**Background**

We supply integrators of goods-to-person warehouses, who run our machines in their own plants under their own software. They need a low-profile mobile robot that drives under a storage rack, lifts it, carries it to a picker and brings it back. In narrow aisles the robot must turn while the rack keeps its heading. We expect to build 300 a year.

**Goals**

- Carry 600 kg, with its centre up to 1 m above the floor and up to 100 mm off the robot's vertical axis.
- Pass under a rack with at least 30 mm in hand, then raise its feet at least 20 mm within 4 s.
- Turn the rack against the robot without limit, and through 90 degrees within 3 s.
- Travel at 1.3 m/s or more with full load, and stop within 2 m on level floor.
- Work 8 hours on a charge in normal picking duty.
- Read the codes on the floor, and the code in the middle of the rack's underside.

**Constraints**

- Racks have a flat underside 380 mm above the floor, and four corner legs with 850 mm clear between them both ways.
- The robot turns on the spot within a circle of 1,100 mm.
- Mass is at most 180 kg, for the mezzanine floors.
- Floors are dry, smooth concrete indoors. Ramps of up to 3 degrees are taken slowly with a centred load, and the robot must hold there without power.
- The sites' 48 V chargers have two sprung contacts, 52 mm apart and 160 mm above the floor, which push with 100 N together.
- A robot with a flat battery must still be able to set its rack down and be pushed away.
- The battery comes out without lifting the robot.
- ISO 3691-4 applies, with a stop button at each end.

**Design reasoning**

## What the rack asks

The rack fixes the heights. The load face works between 345.5 and 405.5 mm, a stroke of 60, with 2.5 mm more to a rubber stop at each end. With about 50 kg of lifting parts, the lift carries 650 × 9.81 = 6.4 kN. A load 100 mm off axis adds 589 N m.

The ends of the body are arcs about the centre. Over the bumper edges the radius is 478, so the robot spins within 956 mm. It is 745 wide there, which leaves 52 each side between the legs.

Both cameras must sit on the axis. That keeps the middle open from floor to load face and decides most of the layout.

## Choices that shape the robot

| Question | Chosen | Weighed | Why it loses |
|---|---|---|---|
| Lift | Three 25 × 10 ball screws, 245 from the axis | Scissor, 400 mm arms closed to 50 | At 7 degrees it needs 6.4 / tan 7.2° = 51 kN, and it fills the middle |
| Floor contact | Front half hinged in the tub | Rigid wheels | At the foot of a 3 degree ramp the drive wheels hang 372 × tan 1.5° = 10 mm |
| | | Drive wheels on springs | A loaded climb takes 382 + 146 = 528 N, which at friction 0.5 needs 1.06 kN on them even where they hang; the empty robot weighs 1.42 kN |
| Chassis | Ribbed aluminium casting, 7 mm floor | Welded steel tub | 4 mm steel weighs 31 kg/m² against 19, and every pad must be welded on |
| Covers | Vacuum formed | Injection moulded | 600 large covers a year do not keep such a mould busy |

## Keeping the drive wheels pressed down

The front half carries both drive wheels and one castor. It rocks on two 20 mm pins, 170 ahead of the wheels. A centred load puts 372/542 = 69% on the hinge, and 202/372 of that on the wheels, or 37%. Each castor takes about 31%. Full swing lets the wheels reach 14 mm below the castors' line and 12 above it.

The hinge position is a compromise. With the load 100 ahead and a brake stop, I estimate 425 N left on the rear castor. Moving the hinge 20 aft costs about 720 × 9.81 × 0.02 = 141 N m, or 260 N at that castor, and leaves it 165. Moving it forward unloads the wheels.

If the front castor's shelf breaks at its weld, a loaded robot drops its nose. A fillet weld across a plate is class 80 at best, with a fatigue limit of 0.737 × 80 = 59 MPa, or 59 / 1.35 = 44 with the factor that EN 1993-1-9 sets for grave failures. A 10 mm shelf would see an estimated 82 MPa there. It is 12 thick, which makes it 0.31 × 745 × 9.81 × 68 / (112 × 12² / 6) = 57 MPa with a centred load. With the load 100 ahead it is (0.40 × 600 + 0.31 × 145) × 9.81 × 68 / (112 × 12² / 6) = 71, and braking adds to that. The limit is missed, so the shelf must be made thicker or ribbed.

Each wheel has a 750 W servo and a 20:1 reducer, giving 2.4 × 20 × 0.95 = 45.6 N m. A 3 degree ramp with 2% rolling drag asks (382 + 146) × 0.095 / 2 = 25 N m. At 150 rpm the 190 mm wheels give 1.49 m/s. The drives are limited to 41 A, or 98 N m at the wheel, as their full peak of 60 A would put 98 × 60 / 41 = 143 on reducers rated at 100.

The brakes give 2 × 1.2 × 20 / 0.095 = 505 N, or 0.68 m/s² on 745 kg. Brakes of 1.5 N m would give 632 N, or 0.85 m/s². With the load 100 off axis the lighter wheel would then keep about 560 N and ask a floor friction of 0.57, where 0.5 is reckoned on. At 505 N it keeps about 550 and asks 253 / 550 = 0.46, and the rear castor keeps 600 × 0.17 × 0.93 / 0.542 = 175 N more. The motors' stop ramp is set to match, at 500 N. The safety controller can't tell a loaded robot from an empty one, so both are limited to 1.3 m/s, to stop within the sensor field.

## Lifting level around an open middle

At rest, the worst screw carries 6.4/3 + 0.589/(1.5 × 0.245) = 3.7 kN, against a 29 kN rating. Three hardened 25 mm posts in ball bushes take most of the side load. Six guides would fight each other, so their carriers float by 0.6 mm until the frame has run its stroke, and are then tightened.

Two toothed belts link the screws to one 400 W servo through a 20:1 right-angle reducer. Full load needs 6,400 × 0.01 / (2π × 0.9) = 11.3 N m, a belt pull of 355 N. One belt may work at 1,500 N, so either holds the rack alone, and a sensor watches each. The motor turns the screws at 150 rpm, which is 25 mm/s. Ball screws run back, so the motor has a brake: 1.5 × 20 = 30 N m against 10.

## Turning the rack

A sealed slewing ring of 410 bore sits over the screws. Its 175 outer teeth meet a 20-tooth pinion on a 32:1 reducer, 280:1 in all, rated 290 N m at the ring. A 600 kg rack one metre square has 100 kg m²; reaching 60 degrees/s in 1 s takes 105 N m plus friction. Peak torque of 460 N m puts 460 / 0.2625 / cos 20° = 1.9 kN on a shaft good for 2.4 at its middle. The teeth push 7.5 beyond that, where the reducer's maker has yet to state the rating.

Eight rubber pads carry the rack. Nothing electrical turns with it, so there is no slip ring.

## Pieces, materials and processes

| Pieces | Material | Process and what it asks |
|---|---|---|
| Chassis | A356 | Sand cast without cores: draft throughout, pads machined from above |
| Lift frame, adapter ring, top plate, girders, hinge blocks, motor plate | 6061-T6 | Milled from plate or bar |
| Bearing housings, nut and bush carriers, lower ring; battery rails | 6061-T6 | Turned; sawn |
| Rocker arms, carrier plates | S355 | Laser-cut, then drilled |
| Castor bridge and shelf, caps, brackets; beam; spring pegs | S235 | Laser-cut, brackets bent; sawn; turned |
| Hinge pins; pinion; guide posts; springs | 42CrMo4; C45; hardened shaft steel; spring steel | Turned; hobbed; cut to length; coiled |
| Rim, gear guard, wheel discs, electronics panels | 5052-H32 | Laser-cut; rim rolled and welded |
| Rods, wheel caps; stop tubes | Stainless 303; 304 | Sawn or turned |
| End covers, side panels, liner | ABS | Vacuum formed, openings routed |
| Arches, dust tray; lugs, straps | ABS | Laser-cut, arches bent; sawn |
| Lenses; camera hood; pane | PC; PETG; acrylic | Moulded; printed; laser-cut |
| Pads, lift buffers | NBR | Die cut |
| Charging block; contacts | Acetal; copper | Milled; turned |
| Circuit boards | FR4 | Assembled boards |

Motors, reducers, wheels, castors, screws, bearings, belts, battery, drives, sensors and safety controller are bought.

## Power and moving leads

The 48 V, 36 Ah battery lies across the rear and allows 1,728 / 8 = 216 W on average. The turning motor and home sensor ride on the lift. Their leads hang in a loop of 68 mm radius, 7.5 times the thickest. Motor leads to the front half rise free to clips under the tray.

A backup supply frees the brakes of a dead robot from two buttons in the rear skirt. A relay that is closed whenever the drive has no torque joins the lift motor's phases through resistors, so the rack sinks slowly.

## Building and reaching it

The chassis takes posts, rear castor and screw units first, then the front half from above. Lift drive, belts and electronics follow, then lift frame, slewing ring and top. The battery slides in from behind, and the covers close the body.

Four bolts free the covers. The battery then slides aft after unplugging and four screws. The belts are tightened through the ring with the dust tray out.

## Check against the brief

| Target | Verdict |
|---|---|
| 600 kg, 1 m high, 100 off axis | Lift force met, 8 kN against 6.4; front castor's shelf missed, 71 MPa against 44; stability to be tested |
| 30 under the rack, 20 lift, 4 s | Met: 34.5, 25.5, 2.4 s plus ramps |
| Endless turning, 90 degrees in 3 s | Met: about 2.5 s |
| 1.3 m/s | Met: the drives reach 1.49, and are limited to 1.3 |
| Stop in 2 m | At 500 N, or 0.67 m/s², 1.3² / 1.34 = 1.26 m plus reaction, against a 1.8 m sensor field; to be tested |
| 8 hours | To be tested |
| Floor and rack codes | Line of sight met; reading to be tested |
| Rack legs, turning circle | Met: 745 wide against 850, 956 circle against 1,100 |
| 180 kg | To be weighed; 145 is assumed from a similar robot |
| 3 degree ramp, held without power | Met: 505 N against 382 |
| Charger | Met: contacts at 52 and 160; against the push of 100 N, the empty robot's braked wheels grip with 0.37 × 1,420 × 0.5 = 263 |
| Dead robot | To be tested |
| Battery out on the floor | Met: its underside, at 116, passes over the keepers' screws at 114.5 |
| ISO 3691-4, two stop buttons | Buttons met; standard missed until hands are guarded under the rim, then to be tested |

These weak spots remain:

- The hinge limits the load's offset. I estimate that the rear castor lifts in a brake stop from 139 ahead. In such a stop with the load 100 off axis, the lighter wheel skids on a floor whose friction is below 0.46. The tyres' friction on the sites' concrete must be measured; if it falls short, brakes and stop ramp have to be set lower.
- On the lift's lower stops the gap under the rim closes to about 24 mm, and to about 21 over four bolt heads just inside it. It does not spare a hand, and it lets dust in. A pressure-sensitive edge under a stiffer gear guard, just inside the rim, must stop the lift before it crushes a hand; the edge's height, the lift's overrun and room for one more lead in the loop have to be checked.
- Shrinkage voids are likely in a rear keeper's pad and at one end of the rear cross rib. The first castings are to be X-rayed, and chills or wider feeds added where voids show.

Open points, not yet in the model that follows. They hold up its release:

- the edge that guards hands under the rim
- a stronger shelf for the front castor

design.py (build123d, millimetres) builds the pieces and their assembly, and ends with product, the parts list, where each made piece names the folder of its shop programs. Its other words: bodies: what moves as one, the first standing still; joins: how the copies of a body hold; joints: a tree, each at 0 in the pose drawn; stops: copies that meet at the end of a range; couples: gears, screws, belts and cables; rolls: how it runs on the floor; springs: their two ends; cables: drawn only; order: each copy with the way it comes from, and how far; show: about six seconds of the product at work; along: threaded on before the wire is fixed; in_place: wound, tied or threaded where it sits; carries: the load of its use; yearly: how many are made in a year; spec: the ratings, loads, sizes and flows of such a product; drives: what moves each axis; tools: tool points with their payload; unit: two parts of one bought reducer or screw. Part 1 of 4:

FILE: design.py
"""Low-profile lifting mobile robot for 600 kg racks: two drive wheels, a three-screw lift and an open ring turntable."""

import functools
import math
from collections import namedtuple

from build123d import *


LOW = (Align.CENTER, Align.CENTER, Align.MIN)
HIGH = (Align.CENTER, Align.CENTER, Align.MAX)
SIDES = (1, -1)  # left, right
ENDS = (0, 180)  # front, rear
PITCH = {3: 0.5, 4: 0.7, 5: 0.8, 6: 1, 8: 1.25, 12: 1.75}  # ISO 261, coarse
CLEAR = {3: 3.4, 4: 4.5, 5: 5.5, 6: 6.6, 8: 9}  # ISO 273, medium
HEAD = {3: (5.5, 2.5), 4: (7, 3), 5: (8.5, 4), 6: (10, 5), 8: (13, 6)}  # ISO 4762: head, key
SINK = {5: (9.5, 5.5), 6: (11, 6.5), 8: (14, 8.5)}  # counterbores: across, deep
SUNK_HEAD = 2.24  # ISO 10642: the head, in diameters
WASHER = (16, 8.4, 1.6)  # ISO 7089, M8
LEAD_IN = 0.5
EDGE_BREAK = 0.4  # on cut edges that a hand meets
FIT = 0.04  # play of pilots and journals, off the shaft
GLUE = 0.15  # bond line


def tan(angle):
    return math.tan(math.radians(angle))


def polar(radius, angle, about=(0, 0)):
    return about[0] + radius * math.cos(math.radians(angle)), about[1] + radius * math.sin(math.radians(angle))


def circle_of(count, across, start=0, about=(0, 0)):
    return [polar(across / 2, start + 360 * k / count, about) for k in range(count)]


def corners_of(length, width, about=(0, 0)):
    return sorted({(about[0] + a * length / 2, about[1] + b * width / 2) for a in SIDES for b in SIDES})


def both(x, y):
    return [(x, y), (x, -y)]


# ---- Body. The plan is given at the seam between skirt and covers; "s" runs round it from the nose.
BODY_R, HALF_W, CORNER_R = 466, 362, 45
CLEARANCE, SEAM_Z, DECK_Z = 22, 92, 260
LEAN = 3  # the covers lean in, degrees
FORM_DRAFT = 1.2  # deck and sides fall away toward the nose
WALL = 3  # of the formed covers
EDGE_R, VALLEY_R = 5.5, 2
PANEL_X, SEAM_GAP = 180, 1
OPENING_R = 345
ARCH_R, ARCH_Z, ARCH_DEPTH = 102, 100, 46
STEP_R, STEP_DROP, STEP_ANGLE = 376, 10, 27  # sunken part of the deck
# recesses: from s, to s, middle height, height, depth, slope of the walls, corner radius
NOSE_RECESS = (-124, 124, 160, 74, 32, 15, 16)
LONG_RECESS = (166, 356, 157, 52, 10, 35, 16)
LAMP_RECESS = (280, 487, 224, 32, 4, 45, 10)
LAMP_ANGLE, LAMP_OFFSET = 56, -71  # the way a corner lamp faces, and its middle beside that radius
LENS_L, LENS_H, LENS_T = 150, 20, 3
LAMP_SLOT, LAMP_SLOT_H, LAMP_SLOT_R = (322, 448), 14, 20  # behind the lens
LAMP_BOARD, LAMP_BOARD_AT, LAMP_SCREWS = (88, 12), 433, 48
WINDOW = (100, 40, 7)  # in the nose recess
STOP_AT, START_AT = (402, 124), (396, -156)
BUTTON_HOLE = 22.3  # IEC 60947-5-1
LEGEND_D, LEGEND_T = 60, 0.5
# The end covers slide in with their lugs under keepers; the side panels drop over pegs and tie them together, by four bolts that a spanner reaches under the lowered rim
LUG_BAR, LUG_REACH, LUG_ANGLES, PANEL_LUG_X = (24, 16), 12, (-45, -24, 24, 45), 145
KEEPER, KEEPER_WASHER, PEG_HOLE = (10, 6.4, 15), (20, 6.4, 1.5), 10.5
LUG_H, NOTCH_PLAY = KEEPER[2] - 0.4, 0.7
EAR_X, EAR_H, EAR_R, EAR_HOLE, EAR_TOP = 132, 65, 8, 7.5, 4  # drawn before the screw bends the ear 0.5 onto its strap, which takes up the lugs' play
STRAP_AT, STRAP_L, COVER_WASHER = (148, 300), 96, (18, 6.4, 1.6)  # ISO 7093
INSERT, INSERT_HOLE = (8.1, 12.7), 8  # M6: diameter under its 8.7 knurl, and length
SKIRT_PROUD, SKIRT_WALL, SKIRT_DRAFT = 1.5, 7.5, 1.5
BUMPER_S, BUMPER_OUT, RAIL_Z = 440, 9, 35
RAIL_SCREWS, BUMPER_LEAD, BUMPER_LEAD_D = (-345, -220, 0, 220, 345), (-250, 45), 5  # by s, and by s and height
SKIRT_HOLE_X, SKIRT_HOLE_Z, SKIRT_HOLE_D = -201, 38, 10
SKIRT_HOLE_Y = -HALF_W - SKIRT_PROUD - (SEAM_Z - SKIRT_HOLE_Z) * tan(SKIRT_DRAFT) - (SKIRT_HOLE_X + PANEL_X) * tan(FORM_DRAFT)
RELEASE_BUTTONS, BUTTON_THREAD = [(62, 70), (104, 70)], 22  # in the rear skirt, by s and height, for the brakes of wheels and lift; M22 x 1
STOP_DISH = (26, 0.6)  # in the crown of the stop button
SIDE_FACING = 90 - FORM_DRAFT
SIDE_FROM_CENTRE = Vector(PANEL_X, HALF_W).dot(Vector(polar(1, SIDE_FACING)))
CORNER_ANGLE = SIDE_FACING - math.degrees(math.acos((SIDE_FROM_CENTRE - CORNER_R) / (BODY_R - CORNER_R)))
CORNER_AT = polar(BODY_R - CORNER_R, CORNER_ANGLE)
CORNER_FROM = BODY_R * math.radians(CORNER_ANGLE)
CORNER_TO = CORNER_FROM + CORNER_R * math.radians(SIDE_FACING - CORNER_ANGLE)
DECK = Pos(PANEL_X, 0, DECK_Z) * Rot(0, FORM_DRAFT, 0) * Pos(-PANEL_X, 0, 0)
BUTTON_HOLES = [tuple((DECK * Pos(*at, -STEP_DROP - WALL / 2)).position)[:2] for at in (STOP_AT, START_AT)]

# ---- Ring
RING_R, RIM_T, RIM_Z, TOP_Z, TOP_T = 350, 4, 285, 340, 10  # 25 over the deck, so that it crushes no finger: ISO 13854
RING_TURN = 16.5  # of the first gap between pads, from the nose
PADS, PAD_IN, PAD_OUT, PAD_GAP, PAD_CORNER, PAD_T, PAD_POCKET = 8, 258, 341, 13, 10, 4, 1
TOP_BORE_R, TOP_SCREWS = 219, circle_of(12, 460, 7.5)
BORE_R, LINER_STEP_R, LINER_Z = 190, 205, 270
LINER_T, LINER_SHEET, LINER_FOOT_R, LINER_GAP = 2, 3, 223.5, 1.5
LINER_SEAT_R, LINER_SEAT_DEPTH = 224, LINER_SHEET + 0.5  # deeper than the unformed sheet, so the top plate bears on metal only
RELIEF_R, RELIEF_DEPTH = 221, 1  # room under the top plate for the liner's formed corner
LOWER_RING_R, LOWER_RING_Z, LOWER_LEDGE_Z = (172, 210), 239, 251
LIP_R, LIP_T = 158, 6  # under the dust tray
ROD_D, ROD_TOP, RODS = 8, 338, circle_of(6, 360, 30)
ROD_HOLE, LOWER_RING_SCREWS = 8.1, circle_of(6, 406, 30)
DUST_TRAY_D, DUST_TRAY_T, CAMERA_WELL, DUST_TRAY_SCREWS = 342, 2, 90, circle_of(3, 328, 60)  # it lifts out through the ring
PANE_D = 110  # over the rack camera's well
ADAPTER_R, ADAPTER_T = (210, 259), 15
SLEW_BORE_R, RACEWAY_R, RACE_H, RACE_STEP = 205, 232, 23, 4
INNER_RACE_SCREWS, OUTER_RACE_SCREWS = circle_of(12, 432, 15), circle_of(12, 496, 22.5)
# Two dowels are pressed into each steel race. The first stands in a hole of the aluminium piece, the second in a radial slot, which takes up pitch error, heat and weld shrinkage.
DOWEL_D, DOWEL_SEAT, DOWEL_GRIP, DOWEL_REACH, RACE_DOWEL_L = 6, 5.98, 10, 5, 16  # ISO 2338
DOWEL_SLIP, DOWEL_LOOSE, DOWEL_FLOAT = 6.03, 6.2, 1  # in the frame, where it sets the mesh; in adapter and top plate; each way in a slot
RACE_DOWELS, ADAPTER_DOWELS = circle_of(2, 432, 270), circle_of(2, 496, 37.5)
MODULE, RING_TEETH, PINION_TEETH, BACKLASH = 3, 175, 20, 0.15
PINION_HUB, PINION_W = (40, 13), 24
TURN_ANGLE, TURN_RATIO = -45, 32
TURN_LOBE, TURN_RELIEF = 93, 76  # the lobe ends with the reducer's barrel, so that no ledge comes down past the deck's edge
TURN_AT = polar(MODULE * (RING_TEETH + PINION_TEETH) / 2, TURN_ANGLE)
HOME_ANGLE = -31
HOME_AT, INDEX_HOLE = polar(248, HOME_ANGLE), (16, 5)  # midway between raceway and tooth roots; twice the sensor's face across and deeper than its range
GUARD_R, GUARD_T, GUARD_HOLE, GUARD_SCREWS = (267, 343), 1.5, PINION_HUB[0] + 3, circle_of(6, 547, 35)  # shuts the gear room under the rim

# ---- Lift
WORKING_STROKE, OVERRUN, LEAD, LIFT_RATIO = 60, 2.5, 10, 20
STROKE = WORKING_STROKE + 2 * OVERRUN  # from buffer to buffer
FRAME_Z, FRAME_T, FRAME_R, FRAME_CORNER = 268, 20, (196, 280), 8
SLEW_Z = FRAME_Z + FRAME_T
ADAPTER_Z = SLEW_Z + RACE_STEP + RACE_H
SCREWS = circle_of(3, 490)
POST_CIRCLE_R, POST_ANGLES = 310, (44, 127, -127)
POSTS = [polar(POST_CIRCLE_R, a) for a in POST_ANGLES]
SEAT_Z, SEAT_D, SEAT_DEPTH = 40, 56, 9
BEARING = (20, 47, 14)  # ISO 15, size 7204
HOUSING_D, HOUSING_FLANGE, HOUSING_LIP = 66, (92, 10), (41, 4)
HOUSING_H = 2 * BEARING[2]
HOUSING_SCREWS, CAP_SCREWS, BEARING_CAP_D, CAP_T = circle_of(4, 79, 45), circle_of(4, 55.5), 68, 4
BELT_PITCH, BELT_W, BELT_Z, BELT_BACK, BELT_LAND = 8, 12, 89, 1.7, 0.8  # 8M, carbon cords
BELT_LEVELS = (BELT_Z - 7, BELT_Z + 7)  # two belts: either holds the load alone, and a sensor watches each
PULLEY_TEETH, PULLEY_W, PULLEY_FLANGE, IDLER_D = 25, 30, 68, 64
PULLEY_R = PULLEY_TEETH * BELT_PITCH / (2 * math.pi)
SHOULDER_Z, SCREW_D, SCREW_TOP = BELT_Z + PULLEY_W / 2, 25, 282
NUT_Z, NUT_D, NUT_L, NUT_FLANGE = 137, 40, 73, (62, 48, 12)  # DIN 69051
NUT_SCREWS = [polar(25.5, a) for a in (0, 45, 135, 180, 225, 315)]
CARRIER_D, CARRIER_SEAT, CARRIER_SPIGOT, CARRIER_SCREWS, NUT_CARRIER_BORE = 64, 38, 4, circle_of(4, 51, 45), 28
CARRIER_FLOAT = 0.6  # each carrier finds its own screw or post before it is tightened to the frame
# A plate on each nut carrier has an ear that reaches out past the slewing ring, so that the frame is unbolted from above with the ring in place.
CARRIER_PLATE_T, CARRIER_EAR, CARRIER_EAR_SCREWS, CARRIER_FACINGS = 10, (56, 46, 14), both(42, 11), (0, 90, -90)  # ear: reach, width, corner
FRAME_SCREWS = [polar(y, facing + 90, polar(x, facing, at)) for at, facing in zip(SCREWS, CARRIER_FACINGS) for x, y in CARRIER_EAR_SCREWS]
FRAME_LOBE, FRAME_SCREW_ROOM, FRAME_HEAD_ROOM = (26, 72), 30, 12  # over an ear: centre, width; holes for a ball screw's end and for the heads on its plate
POST_D, POST_FOOT_Z, POST_BOSS_D, POST_BOSS_Z = 25, 60, 42, 108
BUSH_Z, BUSH_D, BUSH_L, BUSH_FLANGE, BUSH_SCREWS = 156, 40, 51, (62, 8), circle_of(4, 51, 45)
LOWER_BUFFER_D, UPPER_BUFFER_D, BUFFER_BORE, BUFFER_T, STOP_TUBE = 39, 36, 24.5, 6, (35, 4.5)
BUFFER_Z = (BUSH_Z - BUSH_FLANGE[1] - BUFFER_T, BUSH_Z + BUSH_L + STROKE)
POST_TOP, POST_CAP_T = BUFFER_Z[1] + BUFFER_T, 6  # the caps stop the drive's peak force
IDLERS, IDLER_Z, IDLER_H = [*both(-82, 76), (96, 77)], 73, 32  # the last one tightens the belts
# Its sleeve is an eccentric, which a key turns about the axle screw: 3 N m give 400 N in the belts. Both are reached from above, through the ring.
ECCENTRIC, ECCENTRIC_ANGLE, ECCENTRIC_SOCKET, TENSIONER_PAD, TENSIONER_WINDOW = 6, 37, (-8, 6, 8), 34, 40  # socket: place, flats, depth
TENSIONER_AT = polar(ECCENTRIC, ECCENTRIC_ANGLE, IDLERS[2])
IDLER_SCREWS = [*IDLERS[:2], TENSIONER_AT]
LIFT_DRIVE_AT, MOTOR_PLATE_Z, MOTOR_PLATE, MOTOR_PLATE_SHIFT = (180, 132), 105, (116, 102, 10), 5
MOTOR_PILLARS, MOTOR_RELIEF = [(-45, 42), (45, 42)], (74, 4)  # the reducer's screw heads lie in the relief, clear of the pulley
Gearhead = namedtuple("Gearhead", "body pilot spigot screws screw shaft collar reach key key_length end_screw")  # planetary reducers; collar and reach from the face
LIFT_GEAR = Gearhead(70, 52, 5, circle_of(4, 62, 45), 5, 16, 8, 36, 5, 25, 5)  # both belts lie over its shaft; their 750 N act 4 past its middle, where it bears 1450
TURN_GEAR = Gearhead(90, 68, 5, circle_of(4, 80), 6, 22, 10, 46, 6, 32, 8)
TURN_GEAR_L, LIFT_GEAR_DROP, LIFT_GEAR_REACH = 102, 88, 66
SERVO_400 = dict(square=60, length=128, pilot=50, circle=70, screw=5, shaft=14, reach=30)
SERVO_750 = dict(square=80, length=140, pilot=70, circle=90, screw=6, shaft=19, reach=35)
MOTOR_SOCKETS = (54, 30)  # power and encoder, from the tail

# ---- Running gear
WHEEL_R, CAP_D, CAP_H = 95, 32, 3
WHEEL_W, TRACK, HUB_R, DISC_T, WHEEL_RATIO = 50, 670, 80, 2, 20
WHEEL_DISC = (2 * HUB_R - 0.6, 8.4)
ARM_Y, ARM_T, ARM_CORNER = 267.5, 15, 6  # the hinged front half; the pin's seat takes the moment of the overhung wheel
ARM_TAIL, ARM_NOSE, ARM_TOP, ARM_SLOT = (-98, 80), (341, 92), 165, (190, 40, 126)  # tail and nose meet the buffers; slot: length, width, height
ARM_OUTLINE = [ARM_TAIL, (-63, ARM_TAIL[1]), (-53, 56), (-30, 34), (30, 34), (56, 47), (200, 47), (280, ARM_NOSE[1]), ARM_NOSE, (ARM_NOSE[0], ARM_TOP), (-30, ARM_TOP), (ARM_TAIL[0], 104)]
WHEEL_FACE = TRACK / 2 + WHEEL_W / 2 - ARM_Y  # from the arm's inner face, as are the next
OUTPUT_FACE, WHEEL_GEAR_L, WHEEL_WEB = 54, 74, 10
DRIVE_PILOT, DRIVE_SCREWS, WHEEL_SCREWS = 90, circle_of(8, 106, 22.5), circle_of(6, 62)
# The rated load is 600 kg, its centre up to 1 m high and up to 100 from the axis in any direction. The wheel brakes are sized to that: 1.2 N m each stop it at 0.68 m/s2, and hold it on 3.9 degrees.
# With offset and stop together the rear castor keeps 425 N, and the lighter wheel 550 N, which asks a friction of 0.46. A hinge 20 further aft leaves the castor 165 N; 20 further forward, the wheel skids.
HINGE_X, HINGE_Z, HINGE_PAD_Z = 170, 70, 40
HINGE_SWING = (-3, 2.5)  # the wheels reach 14 below the castors' line and 12 above; a 3 degree ramp asks 10
ROCKER_BUFFER, ROCKER_BUFFER_X = (20, 15, 10), (-81, 322)  # diameter, height, M6 stud; under tail and nose
PIN_D, PIN_PRESS, PIN_COLLAR, HINGE_BUSH = 20, 0.05, (28, 3), (23, 30, 1.5)
BLOCK, BLOCK_SCREWS, BLOCK_CHANNEL = (60, 50, 20), 42, (84, 3, 10)  # a channel in the pad backs the screws' grip against the drive's push: length, depth, corner
BLOCK_PLAY = 0.2  # off the block's length: it lines up on its pin and seats on the channel's floor
# a girder over each wheel's reducer ties the tub's two ends
GIRDER_Y, GIRDER_T, GIRDER_Z, GIRDER_EAR_Z, GIRDER_TOP, GIRDER_ARCH_R = 297.5, 15, 90, 130, 185, 58
GIRDER_ENDS, GIRDER_EARS, GIRDER_CROWN, GIRDER_SCREW_X = (-160, 124), (-106, 80), 48, (-148, -118, 90, 113)
BEAM_X, BEAM, BEAM_PLAY, BEAM_PROUD = 306, (40, 5, 7.5), 0.3, 6  # box section: side, wall, corner; it passes through both arms
CASTOR_AT, CASTOR_H, CASTOR_R, CASTOR_TRAIL, CASTOR_WELL = (372, -60), 100, 37.5, 22, 71  # the rear one lies opposite
CASTOR_SCREWS, CASTOR_PLATE_T, BRIDGE, BRIDGE_SCREWS = corners_of(60, 80), 10, (118, 188, 14), corners_of(90, 160)
REAR_CASTOR_AT = (-CASTOR_AT[0], -CASTOR_AT[1])
CASTOR_SHELF_T = 12  # 57 MPa at its weld, where 69 is allowed; 10 would give 82
BEAM_Z = CASTOR_H + CASTOR_SHELF_T
SPRINGS, SPRING_Z, SPRING_D, SPRING_WIRE, SPRING_POCKET, SPRING_PEG = both(BEAM_X, 215), 55, 30, 3, 5, (22, 10)
SPRING_L, SPRING_FREE, SPRING_COILS, SPRING_SEAT = BEAM_Z - SPRING_Z, 71, 5, SPRING_D + 1

# ---- Electrics
BATTERY, BATTERY_X, BATTERY_Z = (194, 420, 112), -267, 116  # it lies on rails, and slides aft over castor bridge and keepers
BATTERY_FEET, BATTERY_HANDLE = corners_of(60, 440, (-57, 0)), (130, 40, 10)  # handle: width, reach, bar
BATTERY_BACK = BATTERY_X - BATTERY[0] / 2
BATTERY_RAIL, BATTERY_RAILS, BATTERY_RAIL_SCREWS = (152, 20, 15), both(-290, BATTERY_FEET[1][1]), [(-34, 0), (58, 0)]
BATTERY_RAIL_Z = BATTERY_Z - BATTERY_RAIL[2]
PLATE_T, BOARD_T, BOARD_HOLE = 6, 1.6, 3.2
TRAY, TRAY_X, TRAY_Z, TRAY_POSTS, TRAY_POST_L = (224, 480), 28, 150, [*both(-64, 126), *both(126, 205)], 60
TRAY_TOP = TRAY_Z + PLATE_T
POWER_PANEL, SHELF_Z = [(-213, -233), (-364, -233), (-364, -277), (-349, -277), (-277, -340), (-213, -340)], 80
POWER_PANEL_SCREWS = [(-226, -242), (-346, -241), (-290, -296)]
# boxed units: length, width, height, and their screws apart along and across
SERVO_DRIVE, SERVO_DRIVES = (170, 100, 36, 160, 80), both(10, 182)
COMPUTER, COMPUTER_AT = (120, 80, 40, 110, 60), (-20, 80)
SAFETY, SAFETY_AT = (120, 80, 40, 110, 60), (-20, -80)
RELAY, RELAY_AT = (90, 26, 36, 80, 0), (91, 117)
CONVERTER, CONVERTER_AT = (100, 60, 30, 90, 0), (-268, 270)
BACKUP, BACKUP_AT = (80, 44, 60, 70, 0), (-255, 325)
FUSE, FUSE_AT = (78, 26, 28, 68, 0), (-322, -262)
BRANCH_FUSE, BRANCH_FUSE_AT = (54, 20, 20, 44, 0), (-349, 243)
CHARGE_FUSE, CHARGE_FUSE_Y = (60, 22, 24, 50, 0), 98
CONTACTOR, CONTACTORS = (66, 40, 50, 56, 0), [(-248, -272), (-248, -318)]
CAMERA, CAMERA_SCREWS, CAMERA_WINDOW = (50, 36), corners_of(40, 40), (120, 68, 10)  # the floor camera sees 150 x 85 through it
HOOD_NECK, HOOD_TOP, HOOD_T, HOOD_FOOT = (48, 48, 20), 96, 1.8, 8  # it ends 10 under the camera: a belt passes on its side, a finger doesn't
IO_BOARD, IO_BOARD_AT, IO_BOARD_SCREWS, IO_BOARD_LIFT = (80, 110), (94, 0), corners_of(70, 100), 8
ANTENNAS = both(128, 228)
# The looms run level at one height, in rubber-lined clips on posts.
LOOM_Z, SIDE_LOOM_Y, FRONT_LOOM_Y, CROSS_LOOM_X = 205, 305, 52, -74
LOOM_CLIP_D, LEAD_CLIP_D, CLIP_W, CLIP_WALL, CLIP_TAB, LOOM_POST_L, CLIP_POST_L = 18, 13, 15, 2.5, (11, 2), 100, 40
# clips: the loom's place, the direction of the screw from there, the bore
LOOM_CLIPS = [*[((x, side * SIDE_LOOM_Y), side * 90, d) for side, d in ((-1, LOOM_CLIP_D), (1, LEAD_CLIP_D)) for x in (-187, -116)], ((264, FRONT_LOOM_Y), 90, LEAD_CLIP_D)]  # no post stands inside the belts
TRAY_CLIPS = [*[(at, 0, LEAD_CLIP_D) for at in both(CROSS_LOOM_X, 24)], ((130, FRONT_LOOM_Y), 90, LEAD_CLIP_D)]
WHEEL_CLIPS = [(at, 0, LEAD_CLIP_D) for at in both(110, 176)]  # under the tray
# The lift's leads hang in a loop of 7.5 diameters' radius between two clips that open, one on the tray and one under the frame. They are laid in from the side with their plugs on.
LOOP_X, LOOP_Y, LOOP_R, LOOP_SLOT, LOOP_CLIP_Z, LOOP_CLIP_D = 112, -116, 68, 24, 188, 15
LOOP_BRACKET, LOOP_BRACKET_SHIFT, LOOP_FEET = (40, 46, 12), 9, [(0, -24), (0, -36)]  # width, foot, and length past the clip; its middle beside the leads
LOOP_CLIP_SCREW = LOOP_CLIP_D / 2 + CLIP_TAB[0] - LOOP_BRACKET_SHIFT
LOOP_REACHES = (LOOP_CLIP_Z - TRAY_TOP, FRAME_Z - LOOP_CLIP_Z)
PLUG_H, ANGLED_PLUG, BATTERY_PLUG = 18, (20, 13), (20, 30, 18)  # a straight plug; an angled one's reach and its lead's height; the battery's
FOOT_T, SOCKET_H, CAMERA_SOCKET_Z, SENSOR_L, ANTENNA_STUD, STOP_DEPTH, BUTTON_DEPTH = 4, 6, 24, 42, 10, 47, 30
MOTOR_PLUG, SCANNER_SOCKETS = (14, 16), corners_of(30, 0)
BRACKET_T, BRACKET_R = 4, 4
NOSE_X, NOSE_BRACKET_W, NOSE_UNIT = 398, 36, (66, 96, 38)
NOSE_Z = NOSE_RECESS[2] - NOSE_UNIT[2] / 2
NOSE_BRACKET = [(90, SHELF_Z + BRACKET_T / 2), (56, SHELF_Z + BRACKET_T / 2), (56, NOSE_Z - BRACKET_T / 2), (-48, NOSE_Z - BRACKET_T / 2)]  # middle line: y, z
NOSE_FEET, NOSE_SCREWS = [(-9, 79), (9, 79)], [(0, 12), (0, -12)]
CONTACT_D, CONTACT_FLATS, CONTACT_L, CONTACT_POCKET, CONTACT_SUNK, CONTACT_Y = 28, 22, 16, (31, 22.3, 6.5), 12, 26  # flats keep a contact from turning
PORT_L, PORT_SCREWS, PORT_FEET = 50, corners_of(18, 0, (0, -38)), corners_of(18, 0, (0, 206))  # the port hangs on the battery's back; feet: y and height
PORT_TOP, PORT_FACE = NOSE_Z + NOSE_UNIT[2], NOSE_X - NOSE_BRACKET_W / 2 + NOSE_UNIT[0]
PORT_BRACKET = [(-54, PORT_TOP + BRACKET_T / 2), (-BRACKET_T / 2, PORT_TOP + BRACKET_T / 2), (-BRACKET_T / 2, 215)]
CONTACT_STEM, CONTACT_THREAD, CONTACT_HOLE = (12, PORT_L - CONTACT_SUNK + 11), 14, 12.5  # a nut clamps it in the block; the terminal is clamped on the stem's end, metal on metal
CONTACT_WASHER, CONTACT_NUT, TERMINAL_WASHER = (24, 13, 2.5), (12, 18, 6), (12, 6.4, 1.5)
LIMIT_PAD_Z, LIMIT_BRACKET_W, LIMIT_Y, SENSOR_HOLE = 56, 32, -56, 8.4
BELT_SENSORS = list(zip((-6, 6), BELT_LEVELS))  # on the limit bracket: beside its middle, height
DOG_RISE, DOG_HEAD, SENSOR_GAP = 10, (13, 5.3), 1.5  # a steel bolt head on the front nut carrier is all that the limit sensors see
LIMIT_Z = (NUT_Z + DOG_RISE - 4, NUT_Z + DOG_RISE + STROKE + 4)  # each switches 2.5 before its buffer
LIMIT_FACE = -CARRIER_D / 2 - DOG_HEAD[1] - SENSOR_GAP
LIMIT_BRACKET = [(-110, LIMIT_PAD_Z + BRACKET_T / 2), (LIMIT_Y, LIMIT_PAD_Z + BRACKET_T / 2), (LIMIT_Y, LIMIT_Z[1] + 14)]
LIMIT_FEET = [(0, -87), (0, -99)]

# ---- Chassis casting in temper T6; ribs and the two girders carry the load past the wheel wells
FLOOR_Z, CAST_DRAFT, RIB_FOOT, CAST_R = 29, 1.6, 10, 4
SLIM_PILLAR, FEED_W, FEED_Z = 13, 18, 39  # lightly loaded pillars are slim, so that they freeze with the floor
SUPPLY_PILLAR, LUG_PAD_DRAFT = 10, 1.1  # for M4; the pads in the skirt taper less, which keeps their roots thin
SEAT_BOSS, SEAT_SPOTFACE = (112, SEAT_Z + 2), HOUSING_FLANGE[0] + 2
COVER_LUGS = [(polar(BODY_R - WALL - LUG_REACH - GLUE, end + a), end + a) for end in ENDS for a in LUG_ANGLES]
PANEL_LUGS = [((x, side * (HALF_W - WALL - LUG_REACH)), side * 90) for side in SIDES for x in (-PANEL_LUG_X, PANEL_LUG_X)]
BLOCK_Y = [side * (ARM_Y + ARM_T / 2 + way * (ARM_T / 2 + HINGE_BUSH[2] + BLOCK[2] / 2) + PIN_COLLAR[1] * (way > 0)) for side in SIDES for way in SIDES]
HINGE_PADS = both(HINGE_X, (BLOCK_Y[0] + BLOCK_Y[1]) / 2)
NOSE_PAD_AT = (NOSE_X, NOSE_FEET[0][1])
ARM_WELL, ARM_WELLS = (124, 36, 8), both(0, 269)  # open under each arm and reducer flange
GIRDER_SCREWS = [at for x in GIRDER_SCREW_X for at in both(x, GIRDER_Y)]


def moved(places, *origins):
    return [(x + u, y + v) for u, v in origins for x, y in places]


def feet_of(unit, *places):
    return moved(corners_of(*unit[3:]), *places)


def buffer_seats(x, underside, swing):
    """The places and height of two buffers whose outer edges the arms meet at that swing."""
    lever = x - HINGE_X + math.copysign(ROCKER_BUFFER[0] / 2, swing)
    top = HINGE_Z + (underside - HINGE_Z) / math.cos(math.radians(swing)) - lever * tan(swing)
    return both(x, ARM_Y + ARM_T / 2), round(top - ROCKER_BUFFER[1], 2)


def clip_screw(at, toward, bore):
    return polar(bore / 2 + CLIP_TAB[0], toward, at)


BUFFER_SEATS = [buffer_seats(x, end[1], swing) for x, end, swing in zip(ROCKER_BUFFER_X, (ARM_TAIL, ARM_NOSE), HINGE_SWING)]
LOOM_BOSSES = [(clip_screw(*clip), LOOM_Z - clip[2] / 2 - CLIP_WALL - LOOM_POST_L) for clip in LOOM_CLIPS]
SUPPLY_SCREWS = feet_of(CONVERTER, CONVERTER_AT) + feet_of(BACKUP, BACKUP_AT) + feet_of(BRANCH_FUSE, BRANCH_FUSE_AT)
AT_LOOP_BRACKETS = [at * Pos(LOOP_BRACKET_SHIFT, -LOOP_CLIP_D / 2 - CLIP_WALL) for at in (Location((LOOP_X, LOOP_Y, TRAY_TOP), 180), Location((LOOP_X + 2 * LOOP_R, LOOP_Y, FRAME_Z), (180, 0, 0)))]
TRAY_BRACKET_SCREWS, FRAME_BRACKET_SCREWS = [[tuple((at * Pos(*foot)).position)[:2] for foot in LOOP_FEET] for at in AT_LOOP_BRACKETS]
# machined pads: place, length, width, direction, height
CHASSIS_PADS = [
    *[(at, POST_BOSS_D, POST_BOSS_D, 0, POST_BOSS_Z) for at in POSTS],
    *[(at, 74, 60, 0, HINGE_PAD_Z + BLOCK_CHANNEL[1]) for at in HINGE_PADS],
    *[(at, 20, 20, 0, top) for places, top in BUFFER_SEATS for at in places],
    *[(at, end - start, 17, 0, GIRDER_Z) for start, end in ((GIRDER_ENDS[0], -100), (70, GIRDER_ENDS[1])) for at in both((start + end) / 2, GIRDER_Y)],
    *[(at, 42, 42, 0, SPRING_Z + SPRING_POCKET) for at in SPRINGS],
    *[(at, 17, 17, 0, CASTOR_H) for at in moved(BRIDGE_SCREWS, REAR_CASTOR_AT)],
    *[(at, 21, 21, 0, IDLER_Z) for at in IDLERS[:2]],
    (TENSIONER_AT, TENSIONER_PAD, TENSIONER_PAD, 0, IDLER_Z),
    *[(at, 20, 20, 0, MOTOR_PLATE_Z) for at in moved(MOTOR_PILLARS, LIFT_DRIVE_AT)],
    *[(at, SLIM_PILLAR, SLIM_PILLAR, 0, TRAY_Z - TRAY_POST_L) for at in TRAY_POSTS],
    *[(at, SLIM_PILLAR, SLIM_PILLAR, 0, BATTERY_RAIL_Z) for at in moved(BATTERY_RAIL_SCREWS, *BATTERY_RAILS)],
    *[(at, SLIM_PILLAR, SLIM_PILLAR, 0, top) for at, top in LOOM_BOSSES],
    *[(at, SLIM_PILLAR, SLIM_PILLAR, 0, SHELF_Z) for at in POWER_PANEL_SCREWS],
    *[(at, SUPPLY_PILLAR, SUPPLY_PILLAR, 0, SHELF_Z) for at in SUPPLY_SCREWS],
    (NOSE_PAD_AT, 32, 14, 0, SHELF_Z),
    ((SCREWS[0][0], -88), 36, 20, 90, LIMIT_PAD_Z),
    *[(polar(3, facing, at), 20, 11, facing, SEAM_Z) for at, facing in COVER_LUGS + PANEL_LUGS],
]
# ribs: from, to, height
CHASSIS_RIBS = [
    *[(*both(x, y), top) for x, y, top in ((-290, 353, 76), (-172, 150, 86), (150, 226, 63), (186, 150, 66))],
    *[rib for s in SIDES for rib in (
        ((-289, s * 45), (185, s * 45), 64),
        ((-289, s * GIRDER_Y), (-69, s * GIRDER_Y), 74),
        ((-172.5, s * 152), (POSTS[1][0], s * POSTS[1][1]), 84),
        ((POSTS[1][0], s * 255), (POSTS[1][0], s * 356), 86),
        ((-108, s * 266), (-108, s * 356), 88),
        ((108, s * 300), (108, s * 356), 88),
        ((-70, s * 297), (78, s * 297), 37),
        ((150, s * 224), (150, s * 256), 39),
        ((109, s * 327), (322, s * 327), 70),
    )],
    *[((-291, y), (-math.sqrt((BODY_R - 6) ** 2 - y**2), y), 74) for y in (REAR_CASTOR_AT[1] - 80, REAR_CASTOR_AT[1] + 80)],
]
# low, wide ribs through which a boss under a riser feeds a heavy neighbour: from, to
FEED_WAYS = [
    *zip(SCREWS[1:], IDLERS),
    *zip(SCREWS[1:], BUFFER_SEATS[0][0]),
    *zip(SCREWS[1:], (LOOM_BOSSES[3][0], LOOM_BOSSES[1][0])),  # through the girders' rear pads
    *zip(SPRINGS, BUFFER_SEATS[1][0]),
    *zip(BUFFER_SEATS[1][0], (COVER_LUGS[3][0], COVER_LUGS[0][0])),
    (SCREWS[0], moved(LIMIT_FEET, SCREWS[0])[0]),
    (SCREWS[0], NOSE_PAD_AT),
    (HINGE_PADS[0], moved(MOTOR_PILLARS, LIFT_DRIVE_AT)[0]),
]
# tapped holes: places, thread, height, depth; None is through the floor
CHASSIS_THREADS = [
    (moved(HOUSING_SCREWS, *SCREWS), 6, SEAT_Z, None),
    ([(HINGE_X + way * BLOCK_SCREWS / 2, y) for y in BLOCK_Y for way in SIDES], 8, HINGE_PAD_Z, None),
    (moved(BRIDGE_SCREWS, REAR_CASTOR_AT), 8, CASTOR_H, 20),
    (GIRDER_SCREWS, 8, GIRDER_Z, 23),
    *[(places, 6, top, 13) for places, top in BUFFER_SEATS],
    (IDLER_SCREWS, 8, IDLER_Z, 22),
    (moved(MOTOR_PILLARS, LIFT_DRIVE_AT), 8, MOTOR_PLATE_Z, 18),
    (TRAY_POSTS, 6, TRAY_Z - TRAY_POST_L, 13),
    (moved(BATTERY_RAIL_SCREWS, *BATTERY_RAILS), 6, BATTERY_RAIL_Z, 14),
    *[([at], 6, top, 13) for at, top in LOOM_BOSSES],
    (POWER_PANEL_SCREWS, 5, SHELF_Z, 12),
    (SUPPLY_SCREWS, 4, SHELF_Z, 10),
    (moved(NOSE_FEET, (NOSE_X, 0)), 5, SHELF_Z, 12),
    (moved(LIMIT_FEET, SCREWS[0]), 5, LIMIT_PAD_Z, 12),
    ([at for at, _ in COVER_LUGS + PANEL_LUGS], 6, SEAM_Z, 16),
]
WHEEL_WELL_Y = TRACK / 2 - WHEEL_W / 2 - 5


# ---- Features that many pieces share; those that make holes cut the part that is being built.
def bores(places, d, bottom, top):
    with Locations(*[(x, y, min(bottom, top)) for x, y in places]):
        Cylinder(d / 2, abs(top - bottom), align=LOW, mode=Mode.SUBTRACT)


def blind_threads(places, size, face, depth, way=-1):
    """The core hole runs three pitches past the thread."""
    bores(places, size, face, face + way * depth)
    bores(places, round(size - PITCH[size] + 0.01, 1), face, face + way * (depth + 3 * PITCH[size]))


def countersinks(places, d, face, way=-1):
    with Locations(*[Location((x, y, face), (90 - 90 * way, 0, 0)) for x, y in places]):
        Cone(d / 2, d / 2 - min(d / 3, 6), min(d / 3, 6), align=LOW, mode=Mode.SUBTRACT)


def counterbores(places, size, face, through):
    bores(places, CLEAR[size], face, face - through)
    bores(places, SINK[size][0], face, face - SINK[size][1])


def dowel_slot(at, width):
    with BuildSketch() as slot:
        SlotCenterPoint(at, Vector(at) + Vector(at).normalized() * DOWEL_FLOAT, width + FIT)
    return slot.sketch


def hole_and_slot(dowels, d, depth):
    bores(dowels[:1], d, 0, depth)
    extrude(dowel_slot(dowels[1], d), depth, dir=(0, 0, 1), mode=Mode.SUBTRACT)


CENTRE = [(0, 0)]


def section(*points):
    """Half the section of a round piece, from (diameter, height) points."""
    with BuildSketch(Plane.XZ) as half:
        Polygon(*[(d / 2, z) for d, z in points], align=None)
    return half.sketch


def ring(outer, inner, height, base=0):
    with BuildPart() as part:
        revolve(section((inner, base), (outer, base), (outer, base + height), (inner, base + height)))
    return part.part


# ---- The skin
def plan(inset, waist):
    """The body seen from above: arcs about the centre between the sides, which are flat along the panels if waist is set."""
    widest = (SIDE_FROM_CENTRE - inset) / math.cos(math.radians(FORM_DRAFT))
    narrow = widest - 2 * BODY_R * tan(FORM_DRAFT)
    with BuildSketch() as outline:
        Circle(BODY_R - inset)
        Polygon((0, widest), (-2 * BODY_R, narrow), (-2 * BODY_R, -narrow), (0, -widest), (2 * BODY_R, -narrow), (2 * BODY_R, narrow), align=None, mode=Mode.INTERSECT)
        fillet([v for v in outline.vertices() if min(abs(v.X), abs(v.Y)) > 1], CORNER_R - inset)
        if waist:
            Rectangle(3 * BODY_R, 2 * (HALF_W - inset), mode=Mode.INTERSECT)
    return outline.sketch


def hull(inset, bottom, top):
    """The leaning body between two heights, set in from the skin."""
    with BuildPart() as body:
        loft([Pos(0, 0, z) * plan(inset + (z - SEAM_Z) * tan(LEAN), False) for z in (bottom, top)], ruled=True)
    return body.part


def station(s, out=0):
    """The point of the plan at s, or out beyond it, and the direction in which the skin faces there."""
    run, side = abs(s), math.copysign(1, s)
    if run <= CORNER_FROM:
        facing = math.degrees(run / BODY_R)
        x, y = polar(BODY_R + out, facing)
    else:
        facing = min(CORNER_ANGLE + math.degrees((run - CORNER_FROM) / CORNER_R), SIDE_FACING)
        x, y = polar(max(run - CORNER_TO, 0), facing + 90, polar(CORNER_R + out, facing, CORNER_AT))
    return (x, side * y), side * facing


def across(s):
    """The upright plane through the skin at s: x outward, y the height."""
    at, facing = station(s)
    return Plane((*at, 0), x_dir=(*polar(1, facing), 0), z_dir=(*polar(1, facing - 90), 0))


def strip(profile, start, end):
    """A profile (outward, height) led round the plan."""
    marks = [start, *(m for m in (-CORNER_TO, -CORNER_FROM, CORNER_FROM, CORNER_TO) if start < m < end), end]
    with BuildPart() as body:
        with BuildLine() as way:
            for a, b in zip(marks, marks[1:]):
                if abs(a + b) / 2 > CORNER_TO:
                    Line(station(a)[0], station(b)[0])
                else:
                    ThreePointArc(station(a)[0], station((a + b) / 2)[0], station(b)[0])
        sweep(across(start) * profile, way.wire())
    return body.part


def recess(sizes, side, grow):
    """The room of a recess with sloping walls; grown by the wall, it is the bulge inside the cover."""
    start, end = sorted(side * s for s in sizes[:2])
    z, height, depth, slope, corner = sizes[2:]
    levels = [(d, grow / math.cos(math.radians(slope)) + d * tan(slope)) for d in (-depth - grow, 3)]
    middle = Location((-(z - SEAM_Z) * tan(LEAN), z), LEAN)
    with BuildSketch() as profile:
        with Locations(middle):
            Polygon(*[(d, -height / 2 - w) for d, w in levels], *[(d, height / 2 + w) for d, w in levels[::-1]], align=None)
    with BuildPart() as room:
        add(strip(profile.sketch, start + corner, end - corner))
        for s, way in ((start + corner, 1), (end - corner, -1)):
            frame = Plane(across(s).location * middle)
            for d, w in levels:
                with BuildSketch(Plane(frame.origin, x_dir=frame.z_dir * way, z_dir=frame.x_dir).offset(d)) as end_face:
                    Rectangle(corner + w + 0.5, height + 2 * w, align=(Align.MIN, Align.CENTER))
                    fillet(end_face.vertices().group_by(Axis.X)[-1], corner + w)
            loft(ruled=True)
    return room.part


def creases(shape):
    """The edges at which a shape's faces meet at an angle: (ridges, valleys)."""
    faces_at = {}
    for face in shape.faces():
        for edge in face.edges():
            faces_at.setdefault(edge, []).append(face)
    ridges, valleys = [], []
    for edge, pair in faces_at.items():
        a, b = pair[0].normal_at(edge @ 0.5), pair[-1].normal_at(edge @ 0.5)
        if a.get_angle(b) > 10:
            (ridges if pair[0].distance_to(edge @ 0.5 + (a * a.dot(b) - b).normalized() * 0.3) < 0.15 else valleys).append(edge)
    return ridges, valleys


@functools.cache
def end_form(inset):
    """The solid end of the body, reaching past its trim lines. Set in by the wall, it is the room inside the cover."""
    past = 20 + 20 * inset
    with BuildPart() as step:
        for z in (-STEP_DROP, 2):
            back = -z - inset * tan(22.5)
            with BuildSketch(Plane(DECK).offset(z - inset)) as floor:
                apex = (back / math.sin(math.radians(STEP_ANGLE)), 0)
                Polygon(apex, polar(2 * BODY_R, -STEP_ANGLE, apex), polar(2 * BODY_R, STEP_ANGLE, apex), align=None)
                with Locations(Rot(0, 0, 180)):
                    Circle(STEP_R + back, mode=Mode.SUBTRACT)
                fillet(floor.vertices().sort_by(Axis.X)[:2], 20 - back)
        loft(ruled=True)
    rooms = [recess(NOSE_RECESS, 1, inset), *(recess(sizes, side, inset) for sizes in (LONG_RECESS, LAMP_RECESS) for side in SIDES)]
    with BuildPart() as form:
        add(hull(inset, SEAM_Z - past, DECK_Z + 10))
        split(bisect_by=Plane.YZ.offset(PANEL_X - past))
        split(bisect_by=Plane(DECK).offset(-inset), keep=Keep.BOTTOM)
        add([step.part, *rooms], mode=Mode.SUBTRACT)
        fillet(creases(form.part)[1], VALLEY_R + inset)
        fillet([e for e in creases(form.part)[0] if (e @ 0.5).Z > SEAM_Z and (e @ 0.5).X > PANEL_X - past + 5], EDGE_R - inset)
    return form.part


def lamp_plane(side):
    """Faces the way a corner lamp shines, through the robot's axis."""
    along = side * LAMP_ANGLE + 90
    return Plane((*polar(side * LAMP_OFFSET, along), LAMP_RECESS[2]), x_dir=(*polar(1, along), 0), z_dir=(*polar(1, side * LAMP_ANGLE), 0))


LAMP_SLOT_OUT = LAMP_SLOT_R - (LAMP_RECESS[2] - SEAM_Z) * tan(LEAN) - LAMP_RECESS[4] - WALL - 3  # the slot cutter's axis, beyond the plan


def make_end_cover():
    outer, inner = end_form(0), end_form(WALL)
    with BuildSketch() as slot:
        with Locations((LAMP_SLOT_OUT, LAMP_RECESS[2])):
            Rectangle(2 * LAMP_SLOT_R - 2, LAMP_SLOT_H)
    with BuildPart() as cuts:
        with BuildSketch(Plane.XY.offset(DECK_Z + 1)):
            Circle(OPENING_R)
            with Locations(*BUTTON_HOLES):
                Circle(BUTTON_HOLE / 2)
        extrude(amount=-22)
        with BuildSketch(Plane.YZ.offset(BODY_R)):
            with Locations((0, NOSE_RECESS[2])):
                RectangleRounded(*WINDOW)
        extrude(amount=-60)
        for side in SIDES:
            add(strip(slot.sketch, *sorted(side * s for s in LAMP_SLOT)))
            with Locations(*[(*station(side * s, LAMP_SLOT_OUT)[0], LAMP_RECESS[2]) for s in LAMP_SLOT]):
                Cylinder(LAMP_SLOT_R, LAMP_SLOT_H)
    with BuildPart() as cover:
        add(outer)
        add(inner, mode=Mode.SUBTRACT)
        with Locations((PANEL_X, 0, SEAM_Z + SEAM_GAP / 2)):
            Box(BODY_R, 3 * HALF_W, DECK_Z, align=(Align.MIN, Align.CENTER, Align.MIN), mode=Mode.INTERSECT)
        add(cuts.part, mode=Mode.SUBTRACT)
    return cover.part


PANEL_H = (DECK_Z - SEAM_Z) / math.cos(math.radians(LEAN)) - 0.6
PANEL_AXIS = HALF_W - (DECK_Z - SEAM_Z) * tan(LEAN)  # the ring's axis, behind the panel's top edge
PANEL_PLACE = Location((0, HALF_W, SEAM_Z), (90 + LEAN, 0, 0)) * Pos(0, SEAM_GAP / 2)
STRAP_PLACES = [DECK * Pos(*at, -WALL - GLUE) for at in both(*STRAP_AT)]
EAR_PLACES = [PANEL_PLACE.inverse() * Rot(0, 0, end) * strap for end, strap in zip(ENDS, STRAP_PLACES)]


def panel_form(inset):
    """The solid side of the body: its face lies on z = 0, and it reaches down past its trim line on y = 0."""
    past, depth = 20 + 5 * inset, 70 + inset
    with BuildPart() as form:
        with BuildSketch(Plane.YZ) as profile:
            Polygon((-past, inset), (PANEL_H - inset + inset * tan(LEAN + FORM_DRAFT), inset), (PANEL_H - inset + depth * tan(LEAN + FORM_DRAFT), depth), (-past - 10, depth), align=None)
            fillet(profile.vertices().group_by(Axis.Y)[0], EDGE_R - inset)
        extrude(amount=PANEL_X + past, both=True)
    return form.part


def make_side_panel():
    with BuildPart() as panel:
        add(panel_form(0))
        add(panel_form(WALL), mode=Mode.SUBTRACT)
        Box(2 * (PANEL_X - SEAM_GAP), DECK_Z, DECK_Z, align=(Align.CENTER, Align.MIN, Align.CENTER), mode=Mode.INTERSECT)
        with BuildSketch():
            SlotCenterToCenter(2 * (ARCH_Z - SEAM_Z), 2 * ARCH_R, rotation=90)
        extrude(amount=WALL, mode=Mode.SUBTRACT)
        with BuildSketch(Plane.XZ) as opening:  # it leaves an ear at each end
            with Locations((0, PANEL_AXIS)):
                Circle(OPENING_R)
                Rectangle(2 * EAR_X, 3 * OPENING_R, mode=Mode.INTERSECT)
            fillet(opening.vertices().group_by(Axis.Y)[0], EAR_R)
            with Locations((0, EAR_H)):
                Rectangle(3 * PANEL_X, OPENING_R, align=(Align.CENTER, Align.MIN))
        extrude(amount=-DECK_Z, mode=Mode.SUBTRACT)
        with Locations(*EAR_PLACES):
            bores(CENTRE, EAR_HOLE, -WALL, 2 * WALL)
    return panel.part


def make_wheel_arch():
    with BuildPart() as arch:
        revolve(section((2 * ARCH_R, 0), (2 * (ARCH_R + WALL), 0), (2 * (ARCH_R + WALL), ARCH_DEPTH), (2 * ARCH_R, ARCH_DEPTH)), revolution_arc=180)
    return arch.part


def lug(back, height):
    """A block whose outer end leans with the cover."""
    with BuildPart() as block:
        with BuildSketch(Plane.XZ):
            Polygon((back, 0), (LUG_REACH, 0), (LUG_REACH - height * tan(LEAN), height), (back, height), align=None)
        extrude(amount=LUG_BAR[0] / 2, both=True)
    return block.part

NOTCH_ENDS = [polar(KEEPER[0] / 2 + 0.4, side * (180 - max(LUG_ANGLES)), (NOTCH_PLAY, 0)) for side in SIDES]


def make_cover_lug():
    with BuildPart() as fork:
        add(lug(0, LUG_H))
        with BuildSketch():
            for end in NOTCH_ENDS:
                SlotCenterPoint((Vector(end) + (NOTCH_PLAY, 0)) / 2, end, KEEPER[0])
        extrude(amount=LUG_H, mode=Mode.SUBTRACT)
    return fork.part


def make_panel_lug():
    with BuildPart() as eye:
        add(lug(-LUG_REACH, LUG_BAR[1]))
        bores(CENTRE, PEG_HOLE, 0, LUG_BAR[1])
    return eye.part


def make_seam_strap():
    width, height = LUG_BAR
    with BuildPart() as strap:
        with Locations((-width / 2, 0, 0)):
            Box(STRAP_L, width, height, align=(Align.MIN, Align.CENTER, Align.MAX))
        bores(CENTRE, INSERT_HOLE, -height, 0)
    return strap.part


def behind_lens(side, inset):
    return lamp_plane(side).location.inverse() * hull(inset, LAMP_RECESS[2] - 60, LAMP_RECESS[2] + 60)


def make_lens(side):
    """It shines along z; two posts reach through the cover and carry the LED board."""
    posts, back = [(x, y, LAMP_BOARD_AT) for x, y in corners_of(LAMP_SCREWS, 0)], behind_lens(side, LAMP_RECESS[4] - GLUE)
    with BuildPart() as cores:
        with Locations(*posts):
            Cone(1.26, 0.94, 30, align=LOW)
        add(back, mode=Mode.INTERSECT)
    with BuildPart() as lens:
        with BuildSketch(Plane.XY.offset(LAMP_BOARD_AT - 40)):
            RectangleRounded(LENS_L + 1.5, LENS_H + 1.5, 6)
        extrude(amount=70, taper=1)
        add(back, mode=Mode.SUBTRACT)
        with Locations(*posts):
            Cone(2.95, 3.3, 30, align=LOW)
        add(behind_lens(side, LAMP_RECESS[4] - LENS_T), mode=Mode.INTERSECT)
        add(cores.part, mode=Mode.SUBTRACT)
    return lens.part


def make_left_lens():
    return make_lens(1)


def make_right_lens():
    with BuildPart() as lens:
        add(make_lens(1))
        mirror(about=Plane.YZ, mode=Mode.REPLACE)
    return lens.part


# ---- Chassis
def skirt_point(s, z):
    """On the skirt's outside, z pointing out of it."""
    at, facing = station(s, SKIRT_PROUD + (SEAM_Z - z) * tan(SKIRT_DRAFT))
    return Location((*at, z), (0, 0, facing)) * Rot(0, 90 - SKIRT_DRAFT, 0)


def drafted(outline, bottom, top, draft):
    with BuildPart() as body:
        extrude(Pos(0, 0, bottom) * outline, top - bottom, dir=(0, 0, 1), taper=draft)
    return body.part


def sunk(outline, top, bottom, draft):
    """A room that narrows downward."""
    with BuildPart() as room:
        add(drafted(outline, -top, -bottom, draft))
        mirror(about=Plane.XY, mode=Mode.REPLACE)
    return room.part


def filleted_boss(foot, spread, top, draft):
    """A pad or rib with the fillet by which it runs into the floor."""
    root = FLOOR_Z - 0.1
    with BuildPart() as boss:
        add([drafted(foot, FLOOR_Z - 1, top, draft), drafted(spread, FLOOR_Z - 2, root, 0)])
        fillet(boss.faces().filter_by(Plane.XY).sort_by(Axis.Z)[1].inner_wires()[0].edges(), CAST_R - 1)
    return boss.part


def cast_pad(at, length, width, direction, top, stock=0):
    draft = LUG_PAD_DRAFT if top == SEAM_Z else CAST_DRAFT
    grow, outlines = (top - FLOOR_Z + 1) * tan(draft), []
    for by in (grow, grow + CAST_R):
        with BuildSketch(Location(at, direction)) as foot:
            Circle(length / 2 + by) if length == width else RectangleRounded(length + 2 * by, width + 2 * by, CAST_R + by)
        outlines.append(foot.sketch)
    return filleted_boss(*outlines, top + stock, draft) if top != SEAM_Z else drafted(outlines[0], FLOOR_Z - 1, top + stock, draft)


def cast_rib(start, end, top, width=RIB_FOOT):
    outlines = []
    for by in (0, CAST_R - 0.8):
        with BuildSketch() as foot:
            SlotCenterPoint((Vector(start) + Vector(end)) / 2, end, width + 2 * by)
        outlines.append(foot.sketch)
    return filleted_boss(*outlines, top, SKIRT_DRAFT)


def chassis_casting(stock):
    """The tub as cast, with so much machining stock on its rim and pads."""
    room = sunk(plan(SKIRT_WALL - SKIRT_PROUD - (DECK_Z - SEAM_Z) * tan(SKIRT_DRAFT), True), DECK_Z, FLOOR_Z, SKIRT_DRAFT)
    with BuildSketch() as wheel_wells:
        with Locations(*both(0, WHEEL_WELL_Y + 50)):
            RectangleRounded(2 * ARCH_R - 1, 100, 7)
    with BuildSketch() as floor_holes:
        RectangleRounded(*CAMERA_WINDOW)
        with Locations(*ARM_WELLS):
            RectangleRounded(*ARM_WELL)
        with Locations(CASTOR_AT, REAR_CASTOR_AT):
            Circle(CASTOR_WELL)
    with BuildPart() as tub:
        add(drafted(plan(-SKIRT_PROUD - (SEAM_Z - CLEARANCE) * tan(SKIRT_DRAFT), True), CLEARANCE, SEAM_Z + stock, SKIRT_DRAFT))
        add(room.fillet(CAST_R, room.edges().group_by(Axis.Z)[0]), mode=Mode.SUBTRACT)
        add([cast_rib(*rib) for rib in CHASSIS_RIBS])
        add([cast_rib(*way, FEED_Z, FEED_W) for way in FEED_WAYS])
        add([cast_pad(*pad, stock) for pad in CHASSIS_PADS])
        add([cast_pad(at, SEAT_BOSS[0], SEAT_BOSS[0], 0, SEAT_BOSS[1]) for at in SCREWS])
        add(sunk(wheel_wells.sketch, SEAM_Z + 5, CLEARANCE - 1, SKIRT_DRAFT), mode=Mode.SUBTRACT)
        add(sunk(floor_holes.sketch, FLOOR_Z + 1, CLEARANCE - 1, CAST_DRAFT), mode=Mode.SUBTRACT)
    return tub.part


def block_channel():
    with BuildSketch() as channel:
        RectangleRounded(BLOCK[0], *BLOCK_CHANNEL[::2])
    return channel.sketch


def make_chassis():
    """What the machining leaves of a block, taken from the casting."""
    with BuildPart() as chassis:
        Box(3 * BODY_R, 3 * HALF_W, DECK_Z, align=LOW)
        bores(SCREWS, SEAT_SPOTFACE, SEAT_Z, SEAT_BOSS[1] + 1)
        bores(SCREWS, SEAT_D, SEAT_Z - SEAT_DEPTH, SEAT_Z)
        bores(POSTS, POST_D, POST_FOOT_Z, POST_BOSS_Z)
        countersinks(POSTS, POST_D + 2 * LEAD_IN + 2, POST_BOSS_Z + 1)
        bores(SPRINGS, SPRING_SEAT, SPRING_Z, SPRING_Z + SPRING_POCKET + 1)
        bores(POSTS, CLEAR[8], CLEARANCE, POST_FOOT_Z + 1)
        countersinks(POSTS, SUNK_HEAD * 8 + 2, CLEARANCE - 1, 1)  # ISO 10642
        for places, size, top, depth in CHASSIS_THREADS:
            if depth:
                blind_threads(places, size, top + 1, depth + 1)
            else:
                bores(places, size, CLEARANCE - 1, top + 1)
                countersinks(places, size + 2 * EDGE_BREAK + 2, CLEARANCE - 1, 1)
        with Locations(*[Rot(0, 0, end) * skirt_point(s, RAIL_Z) for end in ENDS for s in RAIL_SCREWS]):
            Cylinder(2, 26, mode=Mode.SUBTRACT)
        with Locations(*[Rot(0, 0, end) * skirt_point(*BUMPER_LEAD) for end in ENDS]):
            Cylinder(BUMPER_LEAD_D / 2, 26, mode=Mode.SUBTRACT)
        with Locations(Location((SKIRT_HOLE_X, SKIRT_HOLE_Y, SKIRT_HOLE_Z), (90, 0, 0))):
            Cylinder(SKIRT_HOLE_D / 2, 26, mode=Mode.SUBTRACT)
            countersinks(CENTRE, SKIRT_HOLE_D + 2 * EDGE_BREAK + 2, 1)
        for at in HINGE_PADS:
            extrude(Pos(*at, HINGE_PAD_Z) * block_channel(), BLOCK_CHANNEL[1] + 1, mode=Mode.SUBTRACT)
        with Locations(*AT_RELEASES):
            Cylinder(BUTTON_THREAD / 2, 26, mode=Mode.SUBTRACT)
        add(chassis_casting(0), mode=Mode.INTERSECT)
    return chassis.part


def girder_outline():
    with BuildSketch() as outline:
        (rear, front), (rear_ear, front_ear) = GIRDER_ENDS, GIRDER_EARS
        Polygon((rear, GIRDER_Z), (front, GIRDER_Z), (front, GIRDER_EAR_Z), (front_ear, GIRDER_EAR_Z), (GIRDER_CROWN, GIRDER_TOP), (-GIRDER_CROWN, GIRDER_TOP), (rear_ear, GIRDER_EAR_Z), (rear, GIRDER_EAR_Z), align=None)
        fillet([v for v in outline.vertices() if rear < v.X < front], 6)
        with Locations((0, WHEEL_R)):
            Circle(GIRDER_ARCH_R, mode=Mode.SUBTRACT)
    return outline.sketch


def make_girder():
    with BuildPart() as girder:
        extrude(girder_outline(), GIRDER_T, dir=(0, 0, 1))
        with Locations(Plane.XZ):
            bores([(x, GIRDER_T / 2) for x in GIRDER_SCREW_X], CLEAR[8], -GIRDER_EAR_Z, -GIRDER_Z)
    return girder.part


def make_castor_bridge():
    with BuildPart() as bridge:
        with BuildSketch():
            RectangleRounded(*BRIDGE)
        extrude(amount=CASTOR_PLATE_T)
        bores(BRIDGE_SCREWS, CLEAR[8], 0, CASTOR_PLATE_T)
        countersinks(BRIDGE_SCREWS, SUNK_HEAD * 8, CASTOR_PLATE_T)  # ISO 10642; the battery slides out over them
        bores(CASTOR_SCREWS, 8, 0, CASTOR_PLATE_T)
    return bridge.part


# ---- The hinged front half
def rocker_arm_blank():
    with BuildSketch() as blank:
        Polygon(*ARM_OUTLINE, align=None)
        fillet(blank.vertices(), ARM_CORNER)
        with Locations((HINGE_X, ARM_SLOT[2])):
            SlotOverall(*ARM_SLOT[:2], mode=Mode.SUBTRACT)
        with Locations((BEAM_X, BEAM_Z + BEAM[0] / 2)):
            RectangleRounded(BEAM[0] + BEAM_PLAY, BEAM[0] + BEAM_PLAY, BEAM[2], mode=Mode.SUBTRACT)
    return blank.sketch


def make_rocker_arm():
    with BuildPart() as arm:
        extrude(rocker_arm_blank(), ARM_T, dir=(0, 0, 1))
        for at, d in (((0, WHEEL_R), DRIVE_PILOT), ((HINGE_X, HINGE_Z), PIN_D)):
            bores([at], d, 0, ARM_T)
            countersinks([at], d + 2 * LEAD_IN, ARM_T)
        bores(moved(DRIVE_SCREWS, (0, WHEEL_R)), CLEAR[6], 0, ARM_T)
    return arm.part


def make_rocker_beam():
    side, wall, corner = BEAM
    with BuildPart() as beam:
        with BuildSketch():
            RectangleRounded(side, side, corner)
            RectangleRounded(side - 2 * wall, side - 2 * wall, corner - wall, mode=Mode.SUBTRACT)
        extrude(amount=ARM_Y + ARM_T + BEAM_PROUD, both=True)
    return beam.part


def castor_shelf_blank():
    with BuildSketch() as blank:
        with Locations((44, 0)):
            RectangleRounded(124, 112, 10, align=(Align.MAX, Align.CENTER))
    return blank.sketch


def make_castor_shelf():
    with BuildPart() as shelf:
        extrude(castor_shelf_blank(), CASTOR_SHELF_T)
        bores(CASTOR_SCREWS, 8, 0, CASTOR_SHELF_T)
    return shelf.part


def make_spring_peg():
    d, height = SPRING_PEG
    with BuildPart() as peg:
        revolve(section((0, 0), (d, 0), (d, height - 2), (d - 4, height), (0, height)))
    return peg.part


PIN_JOURNAL, PIN_SHOULDER = PIN_D - FIT, ARM_T / 2 + PIN_COLLAR[1]
PIN_ENDS = (-ARM_T / 2 - HINGE_BUSH[2] - BLOCK[2], PIN_SHOULDER + HINGE_BUSH[2] + BLOCK[2])
